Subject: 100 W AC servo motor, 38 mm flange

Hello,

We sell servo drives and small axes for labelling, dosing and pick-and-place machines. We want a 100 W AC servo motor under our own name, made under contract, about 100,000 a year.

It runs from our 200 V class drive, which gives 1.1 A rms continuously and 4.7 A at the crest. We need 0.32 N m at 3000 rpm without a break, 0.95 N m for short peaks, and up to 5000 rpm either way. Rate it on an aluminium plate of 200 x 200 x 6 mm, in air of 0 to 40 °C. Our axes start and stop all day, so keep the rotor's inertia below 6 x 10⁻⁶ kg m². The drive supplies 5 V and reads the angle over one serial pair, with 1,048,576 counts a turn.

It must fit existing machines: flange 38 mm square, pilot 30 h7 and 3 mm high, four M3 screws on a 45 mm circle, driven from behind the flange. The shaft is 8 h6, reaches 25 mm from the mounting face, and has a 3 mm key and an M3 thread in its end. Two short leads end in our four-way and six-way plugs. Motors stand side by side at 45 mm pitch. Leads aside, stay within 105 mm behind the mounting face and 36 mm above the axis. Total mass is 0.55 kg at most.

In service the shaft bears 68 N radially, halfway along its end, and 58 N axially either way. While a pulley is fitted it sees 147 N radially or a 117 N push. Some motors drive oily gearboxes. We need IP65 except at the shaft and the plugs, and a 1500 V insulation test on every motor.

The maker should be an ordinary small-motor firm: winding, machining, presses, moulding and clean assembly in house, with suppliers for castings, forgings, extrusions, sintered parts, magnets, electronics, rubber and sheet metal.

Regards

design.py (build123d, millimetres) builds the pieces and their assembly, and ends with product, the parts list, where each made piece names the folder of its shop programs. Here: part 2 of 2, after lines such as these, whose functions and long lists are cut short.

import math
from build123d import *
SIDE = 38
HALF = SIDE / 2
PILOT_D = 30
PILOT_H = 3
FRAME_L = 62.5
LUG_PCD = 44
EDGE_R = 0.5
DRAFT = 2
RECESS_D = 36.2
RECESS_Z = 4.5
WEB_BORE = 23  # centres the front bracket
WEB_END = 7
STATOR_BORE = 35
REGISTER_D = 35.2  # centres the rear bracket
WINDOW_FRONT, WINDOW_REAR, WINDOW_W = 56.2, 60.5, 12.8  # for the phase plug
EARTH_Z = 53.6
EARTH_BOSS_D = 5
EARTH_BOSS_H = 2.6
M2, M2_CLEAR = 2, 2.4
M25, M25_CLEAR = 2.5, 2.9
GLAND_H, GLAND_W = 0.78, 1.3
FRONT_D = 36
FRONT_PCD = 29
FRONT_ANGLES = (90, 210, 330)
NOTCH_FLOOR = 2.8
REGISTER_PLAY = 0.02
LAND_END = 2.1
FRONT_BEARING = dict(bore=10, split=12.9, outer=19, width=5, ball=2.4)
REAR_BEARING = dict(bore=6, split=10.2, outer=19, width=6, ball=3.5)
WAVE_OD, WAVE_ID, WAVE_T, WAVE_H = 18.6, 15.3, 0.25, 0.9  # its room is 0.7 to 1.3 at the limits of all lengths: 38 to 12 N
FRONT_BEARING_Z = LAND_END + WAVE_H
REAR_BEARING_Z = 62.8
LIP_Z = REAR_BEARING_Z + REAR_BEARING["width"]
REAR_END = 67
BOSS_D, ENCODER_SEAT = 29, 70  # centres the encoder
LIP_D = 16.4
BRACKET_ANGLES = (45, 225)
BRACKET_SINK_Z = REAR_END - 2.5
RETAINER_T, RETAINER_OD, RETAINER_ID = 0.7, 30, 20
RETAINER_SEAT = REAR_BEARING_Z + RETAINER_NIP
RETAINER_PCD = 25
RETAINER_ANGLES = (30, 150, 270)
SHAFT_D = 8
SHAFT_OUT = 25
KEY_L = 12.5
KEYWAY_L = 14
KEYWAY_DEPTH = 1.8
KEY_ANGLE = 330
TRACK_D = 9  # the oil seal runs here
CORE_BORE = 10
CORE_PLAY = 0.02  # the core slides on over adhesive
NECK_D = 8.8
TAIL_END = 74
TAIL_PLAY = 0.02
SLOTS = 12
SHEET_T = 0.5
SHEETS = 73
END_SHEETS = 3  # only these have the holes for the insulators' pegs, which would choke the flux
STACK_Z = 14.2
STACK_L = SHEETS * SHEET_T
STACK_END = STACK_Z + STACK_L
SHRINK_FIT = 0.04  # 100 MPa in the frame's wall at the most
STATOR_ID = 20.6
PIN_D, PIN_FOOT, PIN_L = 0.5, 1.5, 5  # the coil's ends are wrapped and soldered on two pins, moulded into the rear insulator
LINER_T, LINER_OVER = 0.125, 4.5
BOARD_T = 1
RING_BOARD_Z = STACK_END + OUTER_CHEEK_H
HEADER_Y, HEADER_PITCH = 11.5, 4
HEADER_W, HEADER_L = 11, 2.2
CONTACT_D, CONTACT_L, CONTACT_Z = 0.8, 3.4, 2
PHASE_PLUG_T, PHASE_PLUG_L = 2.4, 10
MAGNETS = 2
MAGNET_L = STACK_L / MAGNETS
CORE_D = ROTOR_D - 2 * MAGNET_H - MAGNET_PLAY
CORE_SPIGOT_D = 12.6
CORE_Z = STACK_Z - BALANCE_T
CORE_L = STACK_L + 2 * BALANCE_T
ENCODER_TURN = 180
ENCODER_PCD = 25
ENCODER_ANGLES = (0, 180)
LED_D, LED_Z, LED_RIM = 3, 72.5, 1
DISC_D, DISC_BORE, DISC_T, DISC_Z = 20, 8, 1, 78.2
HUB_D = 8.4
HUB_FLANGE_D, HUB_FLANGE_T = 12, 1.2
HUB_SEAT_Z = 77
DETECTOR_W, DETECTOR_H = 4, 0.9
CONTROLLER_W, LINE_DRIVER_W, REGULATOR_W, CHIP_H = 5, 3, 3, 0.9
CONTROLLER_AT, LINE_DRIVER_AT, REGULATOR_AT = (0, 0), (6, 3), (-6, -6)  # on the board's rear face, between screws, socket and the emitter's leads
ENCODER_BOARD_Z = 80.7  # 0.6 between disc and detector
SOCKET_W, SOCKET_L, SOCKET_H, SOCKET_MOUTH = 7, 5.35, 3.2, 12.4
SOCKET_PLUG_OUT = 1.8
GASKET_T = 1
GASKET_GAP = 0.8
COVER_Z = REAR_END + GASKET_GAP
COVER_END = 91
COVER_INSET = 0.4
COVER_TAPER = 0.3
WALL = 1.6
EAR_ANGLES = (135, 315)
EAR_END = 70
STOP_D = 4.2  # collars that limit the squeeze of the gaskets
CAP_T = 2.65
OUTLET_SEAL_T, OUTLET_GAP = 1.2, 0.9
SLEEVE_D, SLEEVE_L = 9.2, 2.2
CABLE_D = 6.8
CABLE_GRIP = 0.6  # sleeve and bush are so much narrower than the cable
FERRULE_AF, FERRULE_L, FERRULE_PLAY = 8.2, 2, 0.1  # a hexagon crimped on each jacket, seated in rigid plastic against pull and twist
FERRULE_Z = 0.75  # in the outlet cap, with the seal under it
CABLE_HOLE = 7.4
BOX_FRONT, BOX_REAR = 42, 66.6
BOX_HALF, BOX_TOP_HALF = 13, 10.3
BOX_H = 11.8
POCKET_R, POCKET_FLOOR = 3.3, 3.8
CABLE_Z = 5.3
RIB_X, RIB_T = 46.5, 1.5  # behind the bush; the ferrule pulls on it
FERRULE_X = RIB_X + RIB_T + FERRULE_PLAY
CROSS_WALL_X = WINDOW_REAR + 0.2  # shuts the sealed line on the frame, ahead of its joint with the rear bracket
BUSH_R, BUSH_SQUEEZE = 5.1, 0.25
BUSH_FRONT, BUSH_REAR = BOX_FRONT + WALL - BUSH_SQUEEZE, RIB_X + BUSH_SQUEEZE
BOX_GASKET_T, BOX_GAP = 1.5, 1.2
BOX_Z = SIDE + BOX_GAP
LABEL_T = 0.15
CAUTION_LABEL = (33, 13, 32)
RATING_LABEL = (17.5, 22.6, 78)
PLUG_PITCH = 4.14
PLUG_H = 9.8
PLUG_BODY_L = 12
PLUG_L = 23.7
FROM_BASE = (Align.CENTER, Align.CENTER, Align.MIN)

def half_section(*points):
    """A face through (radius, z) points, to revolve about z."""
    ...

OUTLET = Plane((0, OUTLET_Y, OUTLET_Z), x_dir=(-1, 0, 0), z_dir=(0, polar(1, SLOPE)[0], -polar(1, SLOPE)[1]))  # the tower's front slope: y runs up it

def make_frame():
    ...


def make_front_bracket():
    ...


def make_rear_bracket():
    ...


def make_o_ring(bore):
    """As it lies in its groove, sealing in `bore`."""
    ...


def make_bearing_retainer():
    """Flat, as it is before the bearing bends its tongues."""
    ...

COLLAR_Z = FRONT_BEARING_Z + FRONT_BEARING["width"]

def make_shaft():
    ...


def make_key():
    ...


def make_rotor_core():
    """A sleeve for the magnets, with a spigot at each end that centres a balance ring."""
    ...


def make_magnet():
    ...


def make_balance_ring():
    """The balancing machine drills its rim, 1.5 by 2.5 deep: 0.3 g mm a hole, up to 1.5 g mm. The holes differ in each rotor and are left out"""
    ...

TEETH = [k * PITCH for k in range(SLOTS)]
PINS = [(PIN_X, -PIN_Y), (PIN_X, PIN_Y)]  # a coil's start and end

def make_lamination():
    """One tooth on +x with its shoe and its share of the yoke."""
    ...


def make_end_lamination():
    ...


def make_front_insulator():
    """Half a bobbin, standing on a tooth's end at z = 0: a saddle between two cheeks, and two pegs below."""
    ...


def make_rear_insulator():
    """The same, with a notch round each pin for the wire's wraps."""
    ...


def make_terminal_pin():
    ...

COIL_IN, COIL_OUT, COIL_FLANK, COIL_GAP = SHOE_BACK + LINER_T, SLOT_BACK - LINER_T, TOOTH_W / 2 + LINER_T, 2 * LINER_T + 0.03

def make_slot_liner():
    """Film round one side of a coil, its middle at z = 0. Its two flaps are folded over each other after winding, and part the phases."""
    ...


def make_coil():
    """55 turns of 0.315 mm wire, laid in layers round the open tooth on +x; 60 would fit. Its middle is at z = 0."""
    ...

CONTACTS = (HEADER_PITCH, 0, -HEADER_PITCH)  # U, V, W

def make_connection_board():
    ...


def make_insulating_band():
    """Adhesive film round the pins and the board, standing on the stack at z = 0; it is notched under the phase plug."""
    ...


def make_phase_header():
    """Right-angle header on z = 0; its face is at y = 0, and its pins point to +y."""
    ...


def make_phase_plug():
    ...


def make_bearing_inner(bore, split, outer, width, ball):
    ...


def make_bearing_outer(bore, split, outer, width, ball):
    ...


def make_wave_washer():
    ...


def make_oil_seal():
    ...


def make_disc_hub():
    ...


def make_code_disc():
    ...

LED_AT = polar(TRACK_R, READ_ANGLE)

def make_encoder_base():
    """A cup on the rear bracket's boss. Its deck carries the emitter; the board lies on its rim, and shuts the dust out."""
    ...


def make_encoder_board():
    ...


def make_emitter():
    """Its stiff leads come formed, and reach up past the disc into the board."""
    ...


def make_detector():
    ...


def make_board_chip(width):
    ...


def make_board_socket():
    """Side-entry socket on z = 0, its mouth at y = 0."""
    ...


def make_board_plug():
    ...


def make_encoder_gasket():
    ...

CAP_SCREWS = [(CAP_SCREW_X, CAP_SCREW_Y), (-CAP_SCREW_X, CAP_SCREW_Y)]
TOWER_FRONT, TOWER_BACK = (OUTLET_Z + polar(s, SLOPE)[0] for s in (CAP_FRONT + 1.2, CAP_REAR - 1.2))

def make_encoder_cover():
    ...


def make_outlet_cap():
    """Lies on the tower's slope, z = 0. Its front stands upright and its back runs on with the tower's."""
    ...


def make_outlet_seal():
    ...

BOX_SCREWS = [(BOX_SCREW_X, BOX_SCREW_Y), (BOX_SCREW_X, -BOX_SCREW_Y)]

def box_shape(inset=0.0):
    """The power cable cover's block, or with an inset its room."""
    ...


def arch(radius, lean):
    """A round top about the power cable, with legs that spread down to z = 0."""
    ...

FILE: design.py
def box_pockets(grow=0.0, floor=POCKET_FLOOR):
    with BuildPart() as pockets:
        with BuildSketch(Plane.XY.offset(floor)):
            with Locations(*[(x, y + math.copysign(3, y)) for x, y in BOX_SCREWS]):
                SlotCenterToCenter(6, 2 * (POCKET_R + grow), rotation=90)
        extrude(amount=BOX_H, taper=-DRAFT / 2)
    return pockets.part


def box_room():
    """The cover's room with the cable's arch and the ferrule's slot, less the pockets' walls and the two cross walls."""
    hollow, walls, mouth = box_shape(WALL), box_pockets(WALL - 0.3, 0), arch(CABLE_HOLE / 2, DRAFT)
    slot_w, slot_l, back = FERRULE_AF + 2 * FERRULE_PLAY, FERRULE_L + 2 * FERRULE_PLAY, FERRULE_X + FERRULE_L + 1.2
    with BuildPart() as room:
        add(hollow)
        add(walls, mode=Mode.SUBTRACT)
        with BuildSketch():
            with Locations((back, 0)):
                Rectangle(back - RIB_X, 2 * BUSH_R + 0.8, align=(Align.MAX, Align.CENTER))
                Rectangle(back - FERRULE_X, 2 * BOX_HALF, align=(Align.MAX, Align.CENTER))
            with Locations((CROSS_WALL_X, 0)):
                Rectangle(RIB_T, 2 * BOX_HALF, align=(Align.MIN, Align.CENTER))
        extrude(amount=BOX_H, taper=-DRAFT / 4, mode=Mode.SUBTRACT)
        with BuildSketch():
            with Locations((FERRULE_X + FERRULE_L / 2, 0)):
                Rectangle(slot_l + 0.1, slot_w + 0.1)
        extrude(amount=BOX_H - WALL, taper=DRAFT / 4)
        extrude(Pos(BOX_FRONT - 1, 0, 0) * mouth, amount=back + 1.2 - BOX_FRONT, dir=(1, 0, 0))
    return room.part


def make_power_cover():
    block, cuts = box_shape(), [box_room(), box_pockets()]
    with BuildPart() as cover:
        add(block)
        add(cuts, mode=Mode.SUBTRACT)
        with Locations(*[(x, y, -BOX_GAP) for x, y in BOX_SCREWS]):
            Cylinder(STOP_D / 2 + 0.1, BOX_GAP, align=FROM_BASE)
            Cone(M25_CLEAR / 2 - 0.1, M25_CLEAR / 2, POCKET_FLOOR + BOX_GAP, align=FROM_BASE, mode=Mode.SUBTRACT)
    return cover.part


def make_power_gasket():
    with BuildPart() as gasket:
        with BuildSketch() as outline:
            with Locations(((BOX_FRONT + BOX_REAR) / 2, 0)):
                RectangleRounded(BOX_REAR - BOX_FRONT + 0.4, 2 * BOX_HALF + 0.4, 0.8)
            with Locations(*[(x, y + math.copysign(3, y)) for x, y in BOX_SCREWS]):
                SlotCenterToCenter(6, STOP_D + 0.3, rotation=90, mode=Mode.SUBTRACT)
            with Locations((WINDOW_REAR, 0)):  # one opening, for the phase plug and the earth boss
                RectangleRounded(PHASE_PLUG_T + 1.2, HEADER_W + 0.8, 0.8, align=(Align.MAX, Align.CENTER), mode=Mode.SUBTRACT)
            with Locations((EARTH_Z + 2, 0)):
                SlotCenterToCenter(4, EARTH_BOSS_D + 0.4, mode=Mode.SUBTRACT)
        extrude(amount=BOX_GASKET_T)
    return gasket.part


def make_cable_bush():
    block = Pos(BUSH_FRONT, 0, 0) * arch(BUSH_R, 0)
    with BuildPart() as bush:
        extrude(block, amount=BUSH_REAR - BUSH_FRONT, dir=(1, 0, 0))
        with BuildSketch(Plane.YZ.offset(BUSH_FRONT)):
            Rectangle(CABLE_HOLE, CABLE_Z - 2, align=(Align.CENTER, Align.MIN))  # a tongue shuts the arch under the cable
        extrude(amount=BOX_FRONT + 0.4 - BUSH_FRONT)
        with BuildSketch(Plane.YZ.offset(BOX_FRONT)):
            with Locations((0, CABLE_Z)):
                Circle((CABLE_D - CABLE_GRIP) / 2)
        extrude(amount=BUSH_REAR - BOX_FRONT, mode=Mode.SUBTRACT)
    return bush.part


def make_ferrule():
    """As crimped: it bites into the jacket."""
    with BuildPart() as ferrule:
        with BuildSketch():
            RegularPolygon(FERRULE_AF / 2, 6, major_radius=False)
        extrude(amount=FERRULE_L)
        Hole((CABLE_D - CABLE_GRIP) / 2)
    return ferrule.part


LUG_T, LUG_BEND, LUG_TAIL = 0.3, 3.5, 3.2


def make_earth_lug():
    with BuildPart() as lug:
        with BuildSketch():
            Circle(2.4)
            Rectangle(LUG_BEND, 2.5, align=(Align.MIN, Align.CENTER))
            Circle(1.35, mode=Mode.SUBTRACT)
            with PolarLocations(1.35, 8):
                Rectangle(0.8, 0.4, mode=Mode.SUBTRACT)  # the teeth between these slots lock the screw
        extrude(amount=LUG_T)
        with BuildSketch(Plane((LUG_BEND, 0, 0), x_dir=(0, 0, 1), z_dir=(-1, 0, 0))):
            Rectangle(LUG_TAIL, 2.5, align=(Align.MIN, Align.CENTER))
            with Locations((LUG_TAIL, 0)):
                Circle(1.25)
                Circle(0.6, mode=Mode.SUBTRACT)
        extrude(amount=LUG_T)
    return lug.part


def label(length, height):
    with BuildPart() as film:
        with BuildSketch():
            RectangleRounded(length, height, EDGE_R)
        extrude(amount=LABEL_T)
    return film.part


def make_caution_label():
    return label(*CAUTION_LABEL[:2])


def make_rating_label():
    return label(*RATING_LABEL[:2])


def make_plug(columns):
    """A latching plug with two rows of pins; the wires enter at x = 0 and it lies on z = 0."""
    with BuildPart() as plug:
        Box(PLUG_BODY_L, PLUG_H + (columns - 2) * PLUG_PITCH, PLUG_H, align=(Align.MIN, Align.CENTER, Align.MIN))
        with BuildSketch(Plane.YZ.offset(PLUG_BODY_L)):
            with Locations((0, PLUG_H / 2)), GridLocations(PLUG_PITCH, PLUG_PITCH, columns, 2):
                RectangleRounded(3.6, 3.6, 0.6)
                Circle(1.25, mode=Mode.SUBTRACT)
                Circle(0.5)
        extrude(amount=PLUG_L - PLUG_BODY_L)
        with BuildSketch(Plane.XZ.shift_origin((0, 0, PLUG_H))):
            Polygon((8, 0), (10, 0), (10, 1.2), (16, 1.2), (16, 0.3), (17, 0.3), (19, 1.6), (19, 2.2), (2, 2.8), (2, 1.8), (8, 1.3), align=None)
        extrude(amount=1.7, both=True)
    return plug.part


def make_cap_screw(d, length):
    """ISO 4762, M2.5."""
    with BuildPart() as screw:
        revolve(half_section((0, -length), (d / 2 - 0.3, -length), (d / 2, 0.3 - length), (d / 2, 0), (0.9 * d, 0), (0.9 * d, 0.9 * d), (0.82 * d, d), (0, d)), Axis.Z)
        with BuildSketch(Plane.XY.offset(d)):
            RegularPolygon(0.4 * d, 6, major_radius=False)
        extrude(amount=-0.55 * d, mode=Mode.SUBTRACT)
    return screw.part


def make_pan_screw(d, length, head, high, point=0.0):
    """ISO 7045, or with a point a tapping screw; cross recess."""
    tip = [(0.2, -length), (d / 2, point - length)] if point else [(0.38 * d, -length), (d / 2, 0.12 * d - length)]
    with BuildPart() as screw:
        revolve(half_section((0, -length), *tip, (d / 2, 0), (head / 2, 0), (head / 2, high), (0, high)), Axis.Z)
        fillet(screw.edges().filter_by(GeomType.CIRCLE).sort_by(Axis.Z)[-1], 0.55 * high)
        with BuildSketch(Plane.XY.offset(high)):
            Rectangle(0.54 * head, 0.12 * head)
            Rectangle(0.12 * head, 0.54 * head)
        extrude(amount=-0.6 * high, mode=Mode.SUBTRACT)
    return screw.part


AXIS = Location(Plane((0, 0, HALF), x_dir=(0, 1, 0), z_dir=(1, 0, 0)))
FACING_FRONT = Rot(0, 180, 0)


def at(z, angle=0, r=0):
    """A place on or about the motor's axis, z behind the mounting face."""
    return AXIS * Rot(0, 0, angle) * Pos(r, 0, z)


if __name__ == "__main__":
    lamination, end_lamination, liner, coil = make_lamination(), make_end_lamination(), make_slot_liner(), make_coil()
    front_insulator, rear_insulator, terminal_pin = make_front_insulator(), make_rear_insulator(), make_terminal_pin()
    magnet, balance_ring, ferrule = make_magnet(), make_balance_ring(), make_ferrule()
    levels = [STACK_Z + k * SHEET_T for k in range(SHEETS)]
    stack_middle, turned_over = STACK_Z + STACK_L / 2, Rot(180, 0, 0)
    front_screw, cap_screw = make_cap_screw(M25, 5), make_cap_screw(M25, 8)
    retainer_screw, encoder_screw = make_pan_screw(M2, 5, 4, 1.6), make_pan_screw(M2, 16, 4, 1.6)
    box_screw, ear_screw = make_pan_screw(M25, 8, 5, 2.1), make_pan_screw(M25, 12, 5, 2.1)
    outlet_screw = make_pan_screw(2.2, 9.5, 4.2, 1.83, 1.76)

    outlet = AXIS * Location(OUTLET)
    box = Pos(0, 0, BOX_Z)
    earth = Pos(EARTH_Z, 0, SIDE + EARTH_BOSS_H) * Rot(0, 0, 90)
    header = at(RING_BOARD_Z + BOARD_T) * Pos(0, HEADER_Y + HEADER_L / 2, 0)
    encoder = at(0, ENCODER_TURN)
    socket = encoder * Pos(0, SOCKET_MOUTH, ENCODER_BOARD_Z + BOARD_T)
    cable_z = BOX_Z + CABLE_Z
    cover_lean = COVER_TAPER / (COVER_END - COVER_Z)
    rating_at = Pos(RATING_LABEL[2], COVER_INSET - HALF + cover_lean * (RATING_LABEL[2] - COVER_Z), HALF) * Rot(0, 0, math.degrees(math.atan(cover_lean)))
    power_plug = Pos(-93, 39, 0) * Rot(0, 0, 130)
    encoder_plug = Pos(-63, 65, 0) * Rot(0, 0, 110)

    assembly = Compound(children=[
        at(0) * make_frame(),  # Frame-1
        at(0) * make_front_bracket(),  # Front bracket-1
        at(0) * make_rear_bracket(),  # Rear bracket-1
        *[at(NOTCH_FLOOR, a, FRONT_PCD / 2) * FACING_FRONT * front_screw for a in FRONT_ANGLES],  # Front screw, thread lock
        *[at(BRACKET_SINK_Z, a, LUG_PCD / 2) * cap_screw for a in BRACKET_ANGLES],  # Bracket screw, thread lock
        at(RECESS_Z + GLAND_W / 2) * make_o_ring(WEB_BORE),  # Front O-ring-1
        at(FRAME_L - GLAND_W / 2) * make_o_ring(REGISTER_D),  # Rear O-ring-1
        at(-PILOT_H) * make_oil_seal(),  # Oil seal-1
        at(LAND_END) * make_wave_washer(),  # Wave washer-1
        at(FRONT_BEARING_Z) * make_bearing_inner(**FRONT_BEARING),  # Front bearing inner ring-1
        at(FRONT_BEARING_Z) * make_bearing_outer(**FRONT_BEARING),  # Front bearing outer ring-1
        at(REAR_BEARING_Z) * make_bearing_inner(**REAR_BEARING),  # Rear bearing inner ring-1
        at(REAR_BEARING_Z) * make_bearing_outer(**REAR_BEARING),  # Rear bearing outer ring-1
        at(RETAINER_SEAT - RETAINER_T) * make_bearing_retainer(),  # Bearing retainer-1
        *[at(RETAINER_SEAT - RETAINER_T, a, RETAINER_PCD / 2) * FACING_FRONT * retainer_screw for a in RETAINER_ANGLES],  # Retainer screw, thread lock
        at(0, KEY_ANGLE) * make_shaft(),  # Shaft-1
        at(KEYWAY_L - SHAFT_OUT - KEY_L / 2, KEY_ANGLE, SHAFT_D / 2 - KEYWAY_DEPTH) * Rot(0, 90, 0) * make_key(),  # Key-1
        at(CORE_Z) * make_rotor_core(),  # Rotor core-1
        *[at(STACK_Z + k * MAGNET_L) * magnet for k in range(MAGNETS)],  # Rotor magnet
        *[at(z) * balance_ring for z in (CORE_Z, STACK_END)],  # Balance ring
        *[at(z, a) * lamination for a in TEETH for z in levels[END_SHEETS:-END_SHEETS]],  # Stator lamination
        *[at(z, a) * end_lamination for a in TEETH for z in levels[:END_SHEETS] + levels[-END_SHEETS:]],  # Stator end lamination
        *[at(STACK_Z, a) * turned_over * front_insulator for a in TEETH],  # Front insulator
        *[at(STACK_END, a) * rear_insulator for a in TEETH],  # Rear insulator
        *[at(STACK_END + PIN_FOOT, a) * Pos(x, y) * terminal_pin for a in TEETH for x, y in PINS],  # Terminal pin
        *[at(stack_middle, a) * side * liner for a in TEETH for side in (Rot(), turned_over)],  # Slot liner
        *[at(stack_middle, a) * coil for a in TEETH],  # Stator coil
        at(RING_BOARD_Z) * make_connection_board(),  # Connection board-1
        at(STACK_END) * make_insulating_band(),  # Insulating band-1
        header * make_phase_header(),  # Phase header-1
        header * make_phase_plug(),  # Phase plug-1
        at(0) * make_disc_hub(),  # Disc hub-1
        at(DISC_Z) * make_code_disc(),  # Encoder code disc-1
        at(HUB_SEAT_Z) * cap_screw,  # Hub screw, thread lock-1
        encoder * make_encoder_base(),  # Encoder base-1
        encoder * Pos(*LED_AT, LED_Z) * make_emitter(),  # Emitter-1
        encoder * Pos(0, 0, ENCODER_BOARD_Z) * make_encoder_board(),  # Encoder board-1
        encoder * Pos(*LED_AT, ENCODER_BOARD_Z - DETECTOR_H) * make_detector(),  # Detector-1
        encoder * Pos(*CONTROLLER_AT, ENCODER_BOARD_Z + BOARD_T) * make_board_chip(CONTROLLER_W),  # Controller-1
        encoder * Pos(*LINE_DRIVER_AT, ENCODER_BOARD_Z + BOARD_T) * make_board_chip(LINE_DRIVER_W),  # Line driver-1
        encoder * Pos(*REGULATOR_AT, ENCODER_BOARD_Z + BOARD_T) * make_board_chip(REGULATOR_W),  # Regulator-1
        socket * make_board_socket(),  # Board socket-1
        socket * make_board_plug(),  # Board plug-1
        *[at(ENCODER_BOARD_Z + BOARD_T, a, ENCODER_PCD / 2) * encoder_screw for a in ENCODER_ANGLES],  # Encoder screw, thread lock
        at(REAR_END - (GASKET_T - GASKET_GAP) / 2) * make_encoder_gasket(),  # Encoder gasket-1
        at(0) * make_encoder_cover(),  # Encoder cover-1
        *[at(EAR_END, a, LUG_PCD / 2) * ear_screw for a in EAR_ANGLES],  # Encoder cover screw, thread lock
        outlet * make_outlet_seal(),  # Outlet seal-1
        outlet * make_outlet_cap(),  # Outlet cap-1
        *[outlet * Pos(x, y, OUTLET_GAP + CAP_T) * outlet_screw for x, y in CAP_SCREWS],  # Outlet screw
        earth * make_earth_lug(),  # Earth lug-1
        earth * Pos(0, 0, LUG_T) * make_pan_screw(M25, 4, 5, 2.1),  # Earth screw-1
        Pos(0, 0, SIDE - (BOX_GASKET_T - BOX_GAP) / 2) * make_power_gasket(),  # Power cover gasket-1
        box * make_cable_bush(),  # Cable bush-1
        Pos(FERRULE_X, 0, cable_z) * Rot(0, 90, 0) * ferrule,  # Cable ferrule-1
        outlet * Pos(0, 0, FERRULE_Z) * ferrule,  # Cable ferrule-2
        box * make_power_cover(),  # Power cable cover-1
        *[box * Pos(x, y, POCKET_FLOOR) * box_screw for x, y in BOX_SCREWS],  # Power cover screw, thread lock
        Pos(CAUTION_LABEL[2], -HALF, HALF) * Rot(90, 0, 0) * make_caution_label(),  # Caution label-1
        rating_at * Rot(90, 0, 0) * make_rating_label(),  # Rating label-1
        power_plug * make_plug(2),  # Power plug-1
        encoder_plug * make_plug(3),  # Encoder plug-1
    ])

    def copies(name, count):
        return [f"{name}-{k + 1}" for k in range(count)]

    def spot(place, x=0, y=0, z=0):
        return tuple((place * Pos(x, y, z)).position)

    def way(place, x, y, z):
        return tuple((Vector(spot(place, x, y, z)) - place.position).normalized())

    def cable(d, finish, *points):
        return {"d": d, "finish": finish, "through": [["stator", p, tuple(Vector(v).normalized())] for p, v in points]}

    def made(folder, material, finish, **more):
        return {"folder": folder, "material": material, "finish": finish, **more}

    def bought(name, material, finish, grams):
        return {"bought": name, "material": material, "finish": finish, "grams": grams}

    def put(names, source, travel):
        return {"put": [names] if isinstance(names, str) else names, "from": source, "travel": travel}

    def locked(name, count):
        return copies(f"{name}, thread lock", count)

    def fit(d, z, size, position=None, ra=1.6):
        """A round feature; a datum has no position."""
        return {"at": [0, -d / 2, z], "size": size, "ra": ra, **({"position": position} if position else {})}

    def level(r, z, band):
        return {"at": [0, -r, z], "place": band}

    def drawing(datums, *features):
        return {"general": "ISO 2768-mK", "datums": [[0, -r, z] for r, z in datums], "features": list(features)}

    def by_tooth(name, count):
        return [copies(name, SLOTS * count)[k * count:(k + 1) * count] for k in range(SLOTS)]

    stacks = [ends[:END_SHEETS] + plain + ends[END_SHEETS:]
              for ends, plain in zip(by_tooth("Stator end lamination", 2 * END_SHEETS), by_tooth("Stator lamination", SHEETS - 2 * END_SHEETS))]
    coils, magnets, rings = copies("Stator coil", SLOTS), copies("Rotor magnet", MAGNETS), copies("Balance ring", 2)
    chips = ["Controller-1", "Line driver-1", "Regulator-1"]
    REAR, FRONT, ABOVE, SIDEWAYS, SLOPING = (1, 0, 0), (-1, 0, 0), (0, 0, 1), (0, -1, 0), way(outlet, 0, 0, 1)

    tooth_joins, tooth_groups = [], []
    for k, (sheets, pins, liners) in enumerate(zip(stacks, by_tooth("Terminal pin", 2), by_tooth("Slot liner", 2))):
        front_cap, rear_cap = f"Front insulator-{k + 1}", f"Rear insulator-{k + 1}"
        tooth_joins += [
            *[[a, b, "glue"] for a, b in zip(sheets, sheets[1:])],  # bonding varnish
            *[[sheet, "Frame-1", "glue"] for sheet in sheets],  # retaining adhesive; the frame is shrunk on over it
            [front_cap, sheets[0], "glue"], [rear_cap, sheets[-1], "glue"], *[[liner, coils[k], "glue"] for liner in liners],  # impregnating varnish
            [coils[k], rear_cap, "tie"], *[[rear_cap, pin, "overmould"] for pin in pins], *[[pin, "Connection board-1", "solder"] for pin in pins]]
        tooth_groups.append({"group": f"pinned cap {k + 1}", "steps": [{"put": [rear_cap]}, put(pins, REAR, 8)]})  # joined in the mould
        tooth_groups.append({"group": f"tooth {k + 1}", "steps": [
            {"put": sheets[:1]}, *[put(sheet, REAR, 5) for sheet in sheets[1:]], put(front_cap, FRONT, 8), put(f"@pinned cap {k + 1}", REAR, 8),
            *[put(liner, way(at(0, TEETH[k]), 0, side, 0), 6) for liner, side in zip(liners, (1, -1))], {"put": [coils[k]], "in_place": "wound"}]})

    # Supply and signals. The servo drive stands in its cabinet, and both cables end at their plugs.
    #   U, V, W: 200 V PWM from the drive, 1.1 A rms and 4.7 A peak; power plug, 0.5 mm2 cores, phase plug, connection board, four coils in series a phase, star.
    #   The drive holds the fuse, and cuts off on overload; the motor has neither.
    #   Earth: power plug, green and yellow core, lug and screw on the frame.
    #   5 V, 0.1 A from the drive, and one RS-485 pair: encoder plug, shielded cable, board plug, encoder board; 3.3 V from its regulator.
    #   Emitter: 20 mA from the encoder board through its own leads. There is no brake, and the stop circuit lies in the drive.
    FAN = 14  # the cores fan out over this length before a plug
    JACKET_END, ENCODER_JACKET_END = FERRULE_X + FERRULE_L + 0.7, -SLEEVE_L - 0.8  # each jacket runs on past its ferrule and its seal
    CORE_WIRE, SIGNAL_WIRE, COIL_WIRE = 1.3, 0.7, 0.35
    LOOP_R, LOOP_X, LOOP_Z = 3.75, 7, 87.4  # 75 of slack in the encoder's cores: the plug is mated in the open, before the cover goes on
    EARTH_LOOP_R, EARTH_LOOP_AT = 4, (55.9, 0.1)
    cables = [
        cable(CABLE_D, "#2b2c30 rubber", ((JACKET_END, 0, cable_z), FRONT), ((BOX_FRONT - 1, 0, cable_z), FRONT), ((31.8, 0, 46.1), (-1, 0, 0.36)), ((13, 0, 57), (-1, 0, 0.7)),
              ((0, 0, 66.5), (-1, 0, 0.72)), ((-30, 2, 74), (-1, 0.1, -0.2)), ((-58, 8, 42), (-0.3, 0.15, -1)), (spot(power_plug, -FAN, 0, PLUG_H / 2), way(power_plug, 1, 0, 0))),
        cable(CABLE_D, "#2b2c30 rubber", (spot(outlet, 0, 0, ENCODER_JACKET_END), SLOPING), (spot(outlet, 0, 0, OUTLET_GAP + CAP_T - 1), SLOPING), ((67.2, 0, 56.7), (-1, 0, 0.58)),
              ((46, 0, 68), (-1, 0, 0.43)), ((0, 12, 82), (-1, 0.3, 0)), ((-45, 24, 45), (-0.2, 0.1, -1)), (spot(encoder_plug, -FAN, 0, PLUG_H / 2), way(encoder_plug, 1, 0, 0))),
    ]
    # Each core is one wire from plug to pad; only what lies outside the jacket is drawn
    for plug, columns, d, colours in ((power_plug, 2, CORE_WIRE, ("red", "white", "black", "green")), (encoder_plug, 3, SIGNAL_WIRE, ("white", "black", "light blue", "purple", "grey"))):
        for k, colour in enumerate(colours):
            y, z, ahead = (k % columns - (columns - 1) / 2) * PLUG_PITCH, (0.5 - k // columns) * PLUG_PITCH, way(plug, 1, 0, 0)
            cables.append(cable(d, f"{colour} plastic", (spot(plug, -FAN, 0.4 * y, PLUG_H / 2 + 0.4 * z), ahead), (spot(plug, 0, y, PLUG_H / 2 + z), ahead)))
    for x, colour in zip(CONTACTS, ("red", "white", "black")):
        y = x * (CORE_WIRE + 0.1) / HEADER_PITCH
        cables.append(cable(CORE_WIRE, f"{colour} plastic", ((JACKET_END, y, cable_z), REAR), ((EARTH_Z + 1, y, cable_z + 0.6), REAR), (spot(header, x, PHASE_PLUG_L, CONTACT_Z), (0, 0, -1))))
    # The earth core lies in a loop over the phases: it is the last to go taut, and lets the cable lie aside while its screw is driven
    earth_loop = [Pos(*EARTH_LOOP_AT, cable_z + rise) * Rot(0, 0, a) * Pos(EARTH_LOOP_R, 0) for a, rise in ((-90, 2), (0, 2), (50, 1.6))]
    cables.append(cable(CORE_WIRE, "green plastic", ((JACKET_END, -CORE_WIRE, cable_z + 1.7), (1, -0.8, 0)),
                        *[(spot(place), way(place, 0, 1, dip)) for place, dip in zip(earth_loop, (0, 0, -0.25))],
                        (spot(earth, LUG_BEND - LUG_T, 0, LUG_TAIL + 0.6), (-1, -0.7, -0.3))))
    for a in TEETH:
        end = at(STACK_END + LINER_OVER + COIL_WIRE / 2, a)
        cables += [cable(COIL_WIRE, "copper", (spot(end, COIL_OUT - 0.2, y / 2, -COIL_WIRE), way(end, 1, y, 1)), (spot(end, x - PIN_D / 2, y), way(end, 1, y, 0))) for x, y in PINS]
    half_loop = [(0, 3 * LOOP_R, 270), (LOOP_R, 2 * LOOP_R, 0), (LOOP_X, 2 * LOOP_R, 0), (LOOP_X + LOOP_R, LOOP_R, 270), (LOOP_X, 0, 180)]
    loop = half_loop + [(-x, -y, heading) for x, y, heading in reversed(half_loop)] + [(0, -SOCKET_MOUTH - SOCKET_PLUG_OUT, 270)]
    for k, colour in zip(range(-2, 3), ("white", "black", "light blue", "purple", "grey")):
        aside, turn = k * (SIGNAL_WIRE + 0.05), (LOOP_Z - ENCODER_BOARD_Z - BOARD_T - SOCKET_H / 2) / 2
        slack = [AXIS * Pos(x, y, LOOP_Z) * Rot(0, 0, heading) for x, y, heading in loop]
        cables.append(cable(SIGNAL_WIRE, f"{colour} plastic", (spot(outlet, -aside, 0, ENCODER_JACKET_END), way(outlet, 0, 0, -1)), (spot(AXIS, aside, HALF - WALL - 0.4, TOWER_BACK - 1.1), (0.8, 0, -1)),
                            *[(spot(place, 0, aside), way(place, 1, 0, 0)) for place in slack],
                            (spot(socket, -0.9 * k, SOCKET_PLUG_OUT + turn, SOCKET_H / 2 + turn), FRONT), (spot(socket, -k, SOCKET_PLUG_OUT, SOCKET_H / 2), ABOVE)))

    CASTING, PLASTIC, BLACK = "aluminium A380", "PBT-GF30 V0", "#303136 plastic"
    product = {
        "name": "AC servo motor 100 W",
        "yearly": 100000,
        "pieces": {
            "Frame": made("frame", CASTING, "aluminium"),
            "Front bracket": made("front_bracket", CASTING, "aluminium"),
            "Rear bracket": made("rear_bracket", CASTING, "aluminium"),
            "Bearing retainer": made("bearing_retainer", "spring steel", "blackened steel", flexible=True),
            "Shaft": made("shaft", "steel C45", "bright steel"),
            "Rotor core": made("rotor_core", "free-cutting steel 11SMnPb30", "steel"),
            "Balance ring": made("balance_ring", "brass C260", "brass"),
            "Stator lamination": made("lamination", "electrical steel M400-50A", "steel"),
            "Stator end lamination": made("end_lamination", "electrical steel M400-50A", "steel"),
            "Front insulator": made("front_insulator", PLASTIC, "white plastic"),
            "Rear insulator": made("rear_insulator", PLASTIC, "white plastic"),
            "Connection board": made("connection_board", "FR4", "green plastic"),
            "Disc hub": made("disc_hub", "aluminium 6061-T6", "aluminium"),
            "Encoder base": made("encoder_base", "PPS-GF40", "black plastic"),
            "Encoder board": made("encoder_board", "FR4", "green plastic"),
            "Encoder gasket": made("encoder_gasket", "rubber NBR", "light grey rubber"),
            "Encoder cover": made("encoder_cover", PLASTIC, BLACK),
            "Outlet seal": made("outlet_seal", "rubber NBR", "black rubber"),
            "Outlet cap": made("outlet_cap", PLASTIC, BLACK),
            "Power cover gasket": made("power_gasket", "rubber NBR", "light grey rubber"),
            "Cable bush": made("cable_bush", "rubber NBR", "light grey rubber"),
            "Power cable cover": made("power_cover", PLASTIC, BLACK),
            "Caution label": made("caution_label", "PET", "white plastic"),
            "Rating label": made("rating_label", "PET", "white plastic"),
            "Stator coil": bought("enamelled copper winding wire 0.315 mm, class F, 55 turns", "copper", "copper", 3.7),
            "Slot liner": bought("creased slot liner, polyester film 0.125 x 18 x 45.5, class B", "PET", "white plastic", 0.13),
            "Insulating band": bought("adhesive polyester film 0.19 x 8, class B", "PET", "white plastic", 0.21),
            "Terminal pin": bought("round terminal pin 0.5 x 5, tinned bronze", "phosphor bronze, tinned", "tinned", 0.009),
            "Phase header": bought("keyed right-angle header, 3 pins at 4 mm, 250 V 5 A, 125 C", "PA6", "white plastic", 0.25),
            "Phase plug": bought("keyed crimp plug with friction lock, 3 contacts at 4 mm, 250 V 5 A, 125 C", "PA6", "white plastic", 0.45),
            "Rotor magnet": bought("NdFeB N42SH radially oriented ring magnet 20 x 16 x 18.15, epoxy coated", "neodymium", "black paint", 15.2),
            # The 6800 is ordered with C3 clearance: its tight seat and the warm shaft widen the thin inner ring
            "Front bearing inner ring": {"bought": "BEARING 6800", "clearance": "C3"},
            "Front bearing outer ring": {"bought": "BEARING 6800", "clearance": "C3"},
            "Rear bearing inner ring": {"bought": "BEARING 626"},
            "Rear bearing outer ring": {"bought": "BEARING 626"},
            "Wave washer": {**bought("wave spring washer for bearing 626, 18.6 x 15.3 x 0.25, 1.6 free, 25 N at 1", "spring steel", "bright steel", 0.172), "flexible": True},
            "Oil seal": bought("rotary shaft seal 9 x 18 x 4, nbr", "rubber", "black rubber", 1.2),
            "Front O-ring": {"bought": "ORING 21x1"},
            "Rear O-ring": {"bought": "ORING 33.5x1"},
            "Cable ferrule": bought("ferrule for a 6.8 mm cable, hexagon crimp 8.2 x 2", "brass, tinned", "tinned", 0.4),
            "Key": bought("parallel key 3 x 3 x 12.5 with round ends, section to DIN 6885, steel C45", "steel C45", "bright steel", 0.83),
            "Encoder code disc": bought("glass encoder code disc 20 x 8 x 1, 256 lines, index and three commutation tracks", "glass", "clear", 0.66),
            "Emitter": bought("collimated infrared LED for encoders, 3 mm, formed leads, 850 nm, 50 mA, 0.07 W, 125 C", "epoxy", "clear", 0.15),
            "Detector": bought("optical encoder chip: phased photodiode array, amplifiers and 12-bit interpolator, SPI, 3.3 V, 125 C, DFN-8 4 x 4", "epoxy", "black plastic", 0.05),
            "Controller": bought("microcontroller with flash, SPI and UART, 3.3 V, 125 C, QFN-32 5 x 5", "epoxy", "black plastic", 0.07),
            "Line driver": bought("RS-485 transceiver, half duplex, 3.3 V, 125 C, DFN-8 3 x 3", "epoxy", "black plastic", 0.03),
            "Regulator": bought("linear regulator, 5 V to 3.3 V, 150 mA, 125 C, DFN-8 3 x 3", "epoxy", "black plastic", 0.03),
            "Board socket": bought("Molex Pico-Clasp socket 202396-0507, 5 pins, 1 A, 105 C", "PA6", "white plastic", 0.18),
            "Board plug": bought("Molex Pico-Clasp plug 501330-0500, 5 pins, 1 A, 105 C", "PA6", "white plastic", 0.09),
            "Earth lug": bought("shakeproof earth solder tag M2.5, inner teeth, short tail bent up 90 deg", "brass, tinned", "tinned", 0.07),
            "Power plug": bought("mini universal MATE-N-LOK plug 172167-1, 4 pins, 600 V 9 A", "PA6", "white plastic", 2.4),
            "Encoder plug": bought("mini universal MATE-N-LOK plug 172168-1, 6 pins", "PA6", "white plastic", 3.2),
            # Thread lock also seals the tapped holes that run into the frame's bore
            "Front screw, thread lock": {"bought": "ISO4762 M2.5x5", "finish": "blackened steel"},
            "Bracket screw, thread lock": {"bought": "ISO4762 M2.5x8", "finish": "blackened steel"},
            "Hub screw, thread lock": {"bought": "ISO4762 M2.5x8", "finish": "blackened steel"},
            "Retainer screw, thread lock": {"bought": "ISO7045 M2x5"},
            "Encoder screw, thread lock": {"bought": "ISO7045 M2x16"},
            "Encoder cover screw, thread lock": {"bought": "ISO7045 M2.5x12", "finish": "blackened steel"},
            "Power cover screw, thread lock": {"bought": "ISO7045 M2.5x8", "finish": "zinc steel"},
            "Earth screw": {"bought": "ISO7045 M2.5x4"},
            "Outlet screw": {"bought": "TAPPING 2.2x9.5", "finish": "blackened steel"},
        },
        "bodies": {
            "stator": ["Frame-1"],
            "rotor": ["Shaft-1", "Key-1", "Rotor core-1", *magnets, *rings, "Front bearing inner ring-1", "Rear bearing inner ring-1",
                      "Disc hub-1", "Encoder code disc-1", "Hub screw, thread lock-1"],
        },

        "joins": [
            *tooth_joins,
            ["Insulating band-1", "Connection board-1", "glue"], ["Phase header-1", "Connection board-1", "solder"],
            ["Rotor core-1", "Shaft-1", "press"],  # over the knurl; adhesive fills the rest of the seat
            *[[name, "Rotor core-1", "glue"] for name in magnets + rings],  # elastic, neutral-curing (addition) silicone adhesive, low in volatiles, cured at 130 C
            ["Front bearing inner ring-1", "Shaft-1", "press"], ["Rear bearing inner ring-1", "Shaft-1", "press"],
            ["Key-1", "Shaft-1", "press"],  # tight between the keyway's two flanks only
            ["Oil seal-1", "Front bracket-1", "press"],
            ["Encoder code disc-1", "Disc hub-1", "glue"], ["Emitter-1", "Encoder base-1", "glue"],
            ["Emitter-1", "Encoder board-1", "solder"], ["Detector-1", "Encoder board-1", "solder"], ["Board socket-1", "Encoder board-1", "solder"],
            *[[chip, "Encoder board-1", "solder"] for chip in chips],
            ["Board plug-1", "Board socket-1", "press"], ["Phase plug-1", "Phase header-1", "press"],  # held by their contacts and friction locks
            ["Caution label-1", "Frame-1", "glue"], ["Rating label-1", "Encoder cover-1", "glue"],
        ],
        "joints": [{"name": "shaft", "type": "hinge", "on": "stator", "moves": "rotor", "at": [0, 0, HALF], "axis": FRONT}],
        # 0.3 N m an ampere when hot: 0.32 N m at 1.1 A and 3000 rpm (100 W), 0.95 N m at 4.7 A peak, 5000 rpm at most
        # A phase has 4.6 ohms and the three lose 22 W hot. Rated on an aluminium plate of 200 x 200 x 6 at 40 C: winding 100 C, encoder 87 C
        "drives": [{"joint": "shaft", "by": [coils[0], magnets[0]], "rated": 0.32, "peak": 0.95, "speed": 5000 * 6, "brake": False}],
        "tools": [{"on": "Shaft-1", "at": [-SHAFT_OUT / 2, 0, HALF], "payload_kg": 6.9}],
        "cables": cables,
        "order": [
            *tooth_groups,
            {"group": "star", "steps": [{"put": ["Connection board-1"]}, put("Phase header-1", REAR, 5)]},
            {"group": "stator", "steps": [  # the teeth close to a ring on a mandrel; then it is varnished and tested at 1500 V
                {"put": ["@tooth 1"]}, *[put(f"@tooth {k + 1}", REAR, 50) for k in range(1, SLOTS)], put("@star", REAR, 8), put("Insulating band-1", REAR, 12)]},
            {"group": "rear end", "steps": [
                {"put": ["Rear bracket-1"]}, put(["Rear bearing inner ring-1", "Rear bearing outer ring-1"], FRONT, 12),
                put("Bearing retainer-1", FRONT, 6), put(locked("Retainer screw", 3), FRONT, 10), put("Rear O-ring-1", FRONT, 5)]},
            {"group": "front end", "steps": [{"put": ["Front bracket-1"]}, put("Front O-ring-1", REAR, 6), put("Wave washer-1", REAR, 8)]},
            {"group": "rotor", "steps": [  # it is balanced, then magnetised in one shot: 8 poles, skewed by 15 degrees, clocked from the keyway
                {"put": ["Shaft-1"]}, put("Rotor core-1", REAR, 65),  # pressed on bare: the knurl swells it, and would crack a bonded ring
                # A sleeve centres the magnets while their bond cures, hotter than the rotor ever runs, so that the core never stretches them
                put(magnets[0], FRONT, 60), put(magnets[1], REAR, 45), put(rings[0], FRONT, 42), put(rings[1], REAR, 26),
                put(["Front bearing inner ring-1", "Front bearing outer ring-1"], FRONT, 36), put("@rear end", REAR, 18)]},
            {"group": "optics", "steps": [{"put": ["Encoder base-1"]}, put("Emitter-1", FRONT, 16)]},
            {"group": "board", "steps": [{"put": ["Encoder board-1"]}, put("Detector-1", FRONT, 5), put(chips, REAR, 5), put("Board socket-1", REAR, 5)]},
            {"group": "cover", "steps": [  # with the encoder's cable in it; the cores and their plug hang out of its open end
                {"put": ["Encoder cover-1"]}, put("Outlet seal-1", SLOPING, 8), put("Cable ferrule-2", SLOPING, 8),
                put("Outlet cap-1", SLOPING, 8), put(copies("Outlet screw", 2), SLOPING, 14)]},
            {"put": ["Frame-1"]}, put("@stator", REAR, 56),  # the mandrel turns the header under the window
            put("@rotor", REAR, 92), put(locked("Bracket screw", 2), REAR, 14),
            put("@front end", FRONT, 36), put(locked("Front screw", 3), FRONT, 15), put("Oil seal-1", FRONT, 28),
            put("Key-1", way(at(0, KEY_ANGLE), 1, 0, 0), 8),
            put("Encoder gasket-1", REAR, 10), put("@optics", REAR, 12), put("Disc hub-1", REAR, 15), put("Hub screw, thread lock-1", REAR, 14),
            # The disc is set on the fast hub in wet UV adhesive. Direct current from U to V and W locks the rotor, and the index is turned to the emitter;
            # under a camera the disc is shifted until its track runs within 0.003 (1.2 minutes of arc), and then cured
            put("Encoder code disc-1", REAR, 6),
            # With the board on, the rest of the angle between index and poles is measured from the back EMF, and stored in its controller
            put("@board", REAR, 6), put(locked("Encoder screw", 2), REAR, 24),
            put("Board plug-1", (0, 0, -1), 5), put("@cover", REAR, 25), put(locked("Encoder cover screw", 2), REAR, 36),
            # The power cable comes with plug, lug, ferrule and bush on it
            put("Power cover gasket-1", ABOVE, 6), put("Earth lug-1", ABOVE, 6), put("Earth screw-1", ABOVE, 8), put("Phase plug-1", ABOVE, 12),
            put(["Cable bush-1", "Cable ferrule-1"], ABOVE, 6), put("Power cable cover-1", ABOVE, 15), put(locked("Power cover screw", 2), ABOVE, 18),
            put(["Caution label-1", "Rating label-1"], SIDEWAYS, 5), put(["Power plug-1", "Encoder plug-1"], ABOVE, 15),
        ],
        "show": [{"move": {"shaft": 90}, "seconds": 0.8}, {"move": {"shaft": -90}, "seconds": 1}, {"move": {"shaft": 1080}, "seconds": 2.6, "steady": True},
                 {"move": {"shaft": 720}, "seconds": 1.6}],
        "tolerances": {
            "Shaft": drawing([(FRONT_BEARING["bore"] / 2 + 0.4, COLLAR_Z), (FRONT_BEARING["bore"] / 2, FRONT_BEARING_Z + 2), (REAR_BEARING["bore"] / 2, REAR_BEARING_Z + 3)],
                             fit(SHAFT_D, -2 * PILOT_H, "h6", 0.02, 0.8), fit(TRACK_D, 0, "h8", 0.02, 0.4),
                             fit(FRONT_BEARING["bore"], FRONT_BEARING_Z + 2, [0, 0.006], 0.01, 0.4), fit(REAR_BEARING["bore"], REAR_BEARING_Z + 3, [0, 0.006], 0.01, 0.4),
                             fit(CORE_BORE - CORE_PLAY, stack_middle, "h7", 0.02), fit(REAR_BEARING["bore"] - TAIL_PLAY, TAIL_END - 2, "h6", 0.01, 0.8),
                             level(NECK_D / 2 - 0.7, REAR_BEARING_Z, 0.05)),
            "Frame": drawing([(HALF - 0.4, 0), (STATOR_BORE / 2, stack_middle)],
                             fit(STATOR_BORE, stack_middle, "H6"), fit(WEB_BORE, WEB_END - 1, "H7", 0.025), fit(REGISTER_D, FRAME_L - 2, "H7", 0.025),
                             level(RECESS_D / 2 - 1, RECESS_Z, 0.03), level(HALF - 0.5, FRAME_L, 0.05)),
            "Front bracket": drawing([(FRONT_D / 2 - 1, RECESS_Z), ((WEB_BORE - REGISTER_PLAY) / 2, WEB_END)],
                                     fit(WEB_BORE - REGISTER_PLAY, WEB_END, "js6"), fit(WEB_BORE - 2 * GLAND_H, RECESS_Z + GLAND_W / 2, "h9", 0.03),
                                     fit(PILOT_D, -PILOT_H / 2, "h7", 0.03), fit(FRONT_BEARING["outer"], COLLAR_Z - 2, "H7", 0.02, 0.8), level(WAVE_ID / 2 + 1, LAND_END, 0.03)),
            "Rear bracket": drawing([(HALF - 0.5, FRAME_L), ((REGISTER_D - REGISTER_PLAY) / 2, FRAME_L - 2)],
                                    fit(REGISTER_D - REGISTER_PLAY, FRAME_L - 2, "js6"), fit(REGISTER_D - 2 * GLAND_H, FRAME_L - GLAND_W / 2, "h9", 0.03),
                                    fit(REAR_BEARING["outer"], LIP_Z - 3, "H7", 0.02, 0.8), fit(BOSS_D, ENCODER_SEAT - 1, "h8", 0.03),
                                    level(LIP_D / 2 + 0.6, LIP_Z, 0.02), level(RETAINER_ID / 2 + 0.5, RETAINER_SEAT, 0.02), level(LIP_D / 2 + 1, ENCODER_SEAT, 0.05)),
            "Rotor core": drawing([(CORE_SPIGOT_D / 2 - 0.6, 0), (CORE_BORE / 2, CORE_L / 2)],
                                  fit(CORE_BORE, CORE_L / 2, "H7"), fit(CORE_D, CORE_L / 2, "h7", 0.02), *[fit(CORE_SPIGOT_D, z, "h8", 0.03) for z in (1, CORE_L - 1)]),
            "Disc hub": drawing([(HUB_D / 2 - 0.4, LIP_Z), (REAR_BEARING["bore"] / 2, TAIL_END - 2)],
                                fit(REAR_BEARING["bore"], TAIL_END - 2, "H7"), level(HUB_FLANGE_D / 2 - 1, DISC_Z, 0.03)),
            **dict.fromkeys(("Stator lamination", "Stator end lamination"), {"features": [  # a carbide lamination die holds these
                {"at": [(STATOR_BORE + SHRINK_FIT) / 2, 0, SHEET_T / 2], "size": [-0.02, 0]}, {"at": [STATOR_ID / 2, 0, SHEET_T / 2], "size": "H8"}]}),
        },
        "stands": False,
        "mounted": ["Frame-1"],
        "spec": {"grams": 470, "volts": 200, "watts": 100, "ip": 65, "rpm": 5000, "celsius": [0, 40], "ambient": 87,  # ambient: the air round the boards at rated load
                 "mates": [["Frame-1", "PCD 45"], ["Shaft-1", "M3"]],
                 "loads": [{"on": "Shaft-1", "newtons": 68, "way": [0, 0, -1], "at": [-SHAFT_OUT / 2, 0, HALF]},
                           *[{"on": "Shaft-1", "newtons": 58, "way": along, "at": [-SHAFT_OUT, 0, HALF]} for along in (FRONT, REAR)],
                           {"on": "Shaft-1", "newtons": 147, "way": [0, 0, -1], "at": [-SHAFT_OUT / 2, 0, HALF]},  # this and the next: while a pulley is fitted
                           {"on": "Shaft-1", "newtons": 117, "way": REAR, "at": [-SHAFT_OUT, 0, HALF]},
                           {"joint": "shaft", "newton_metres": 0.95}]},
    }
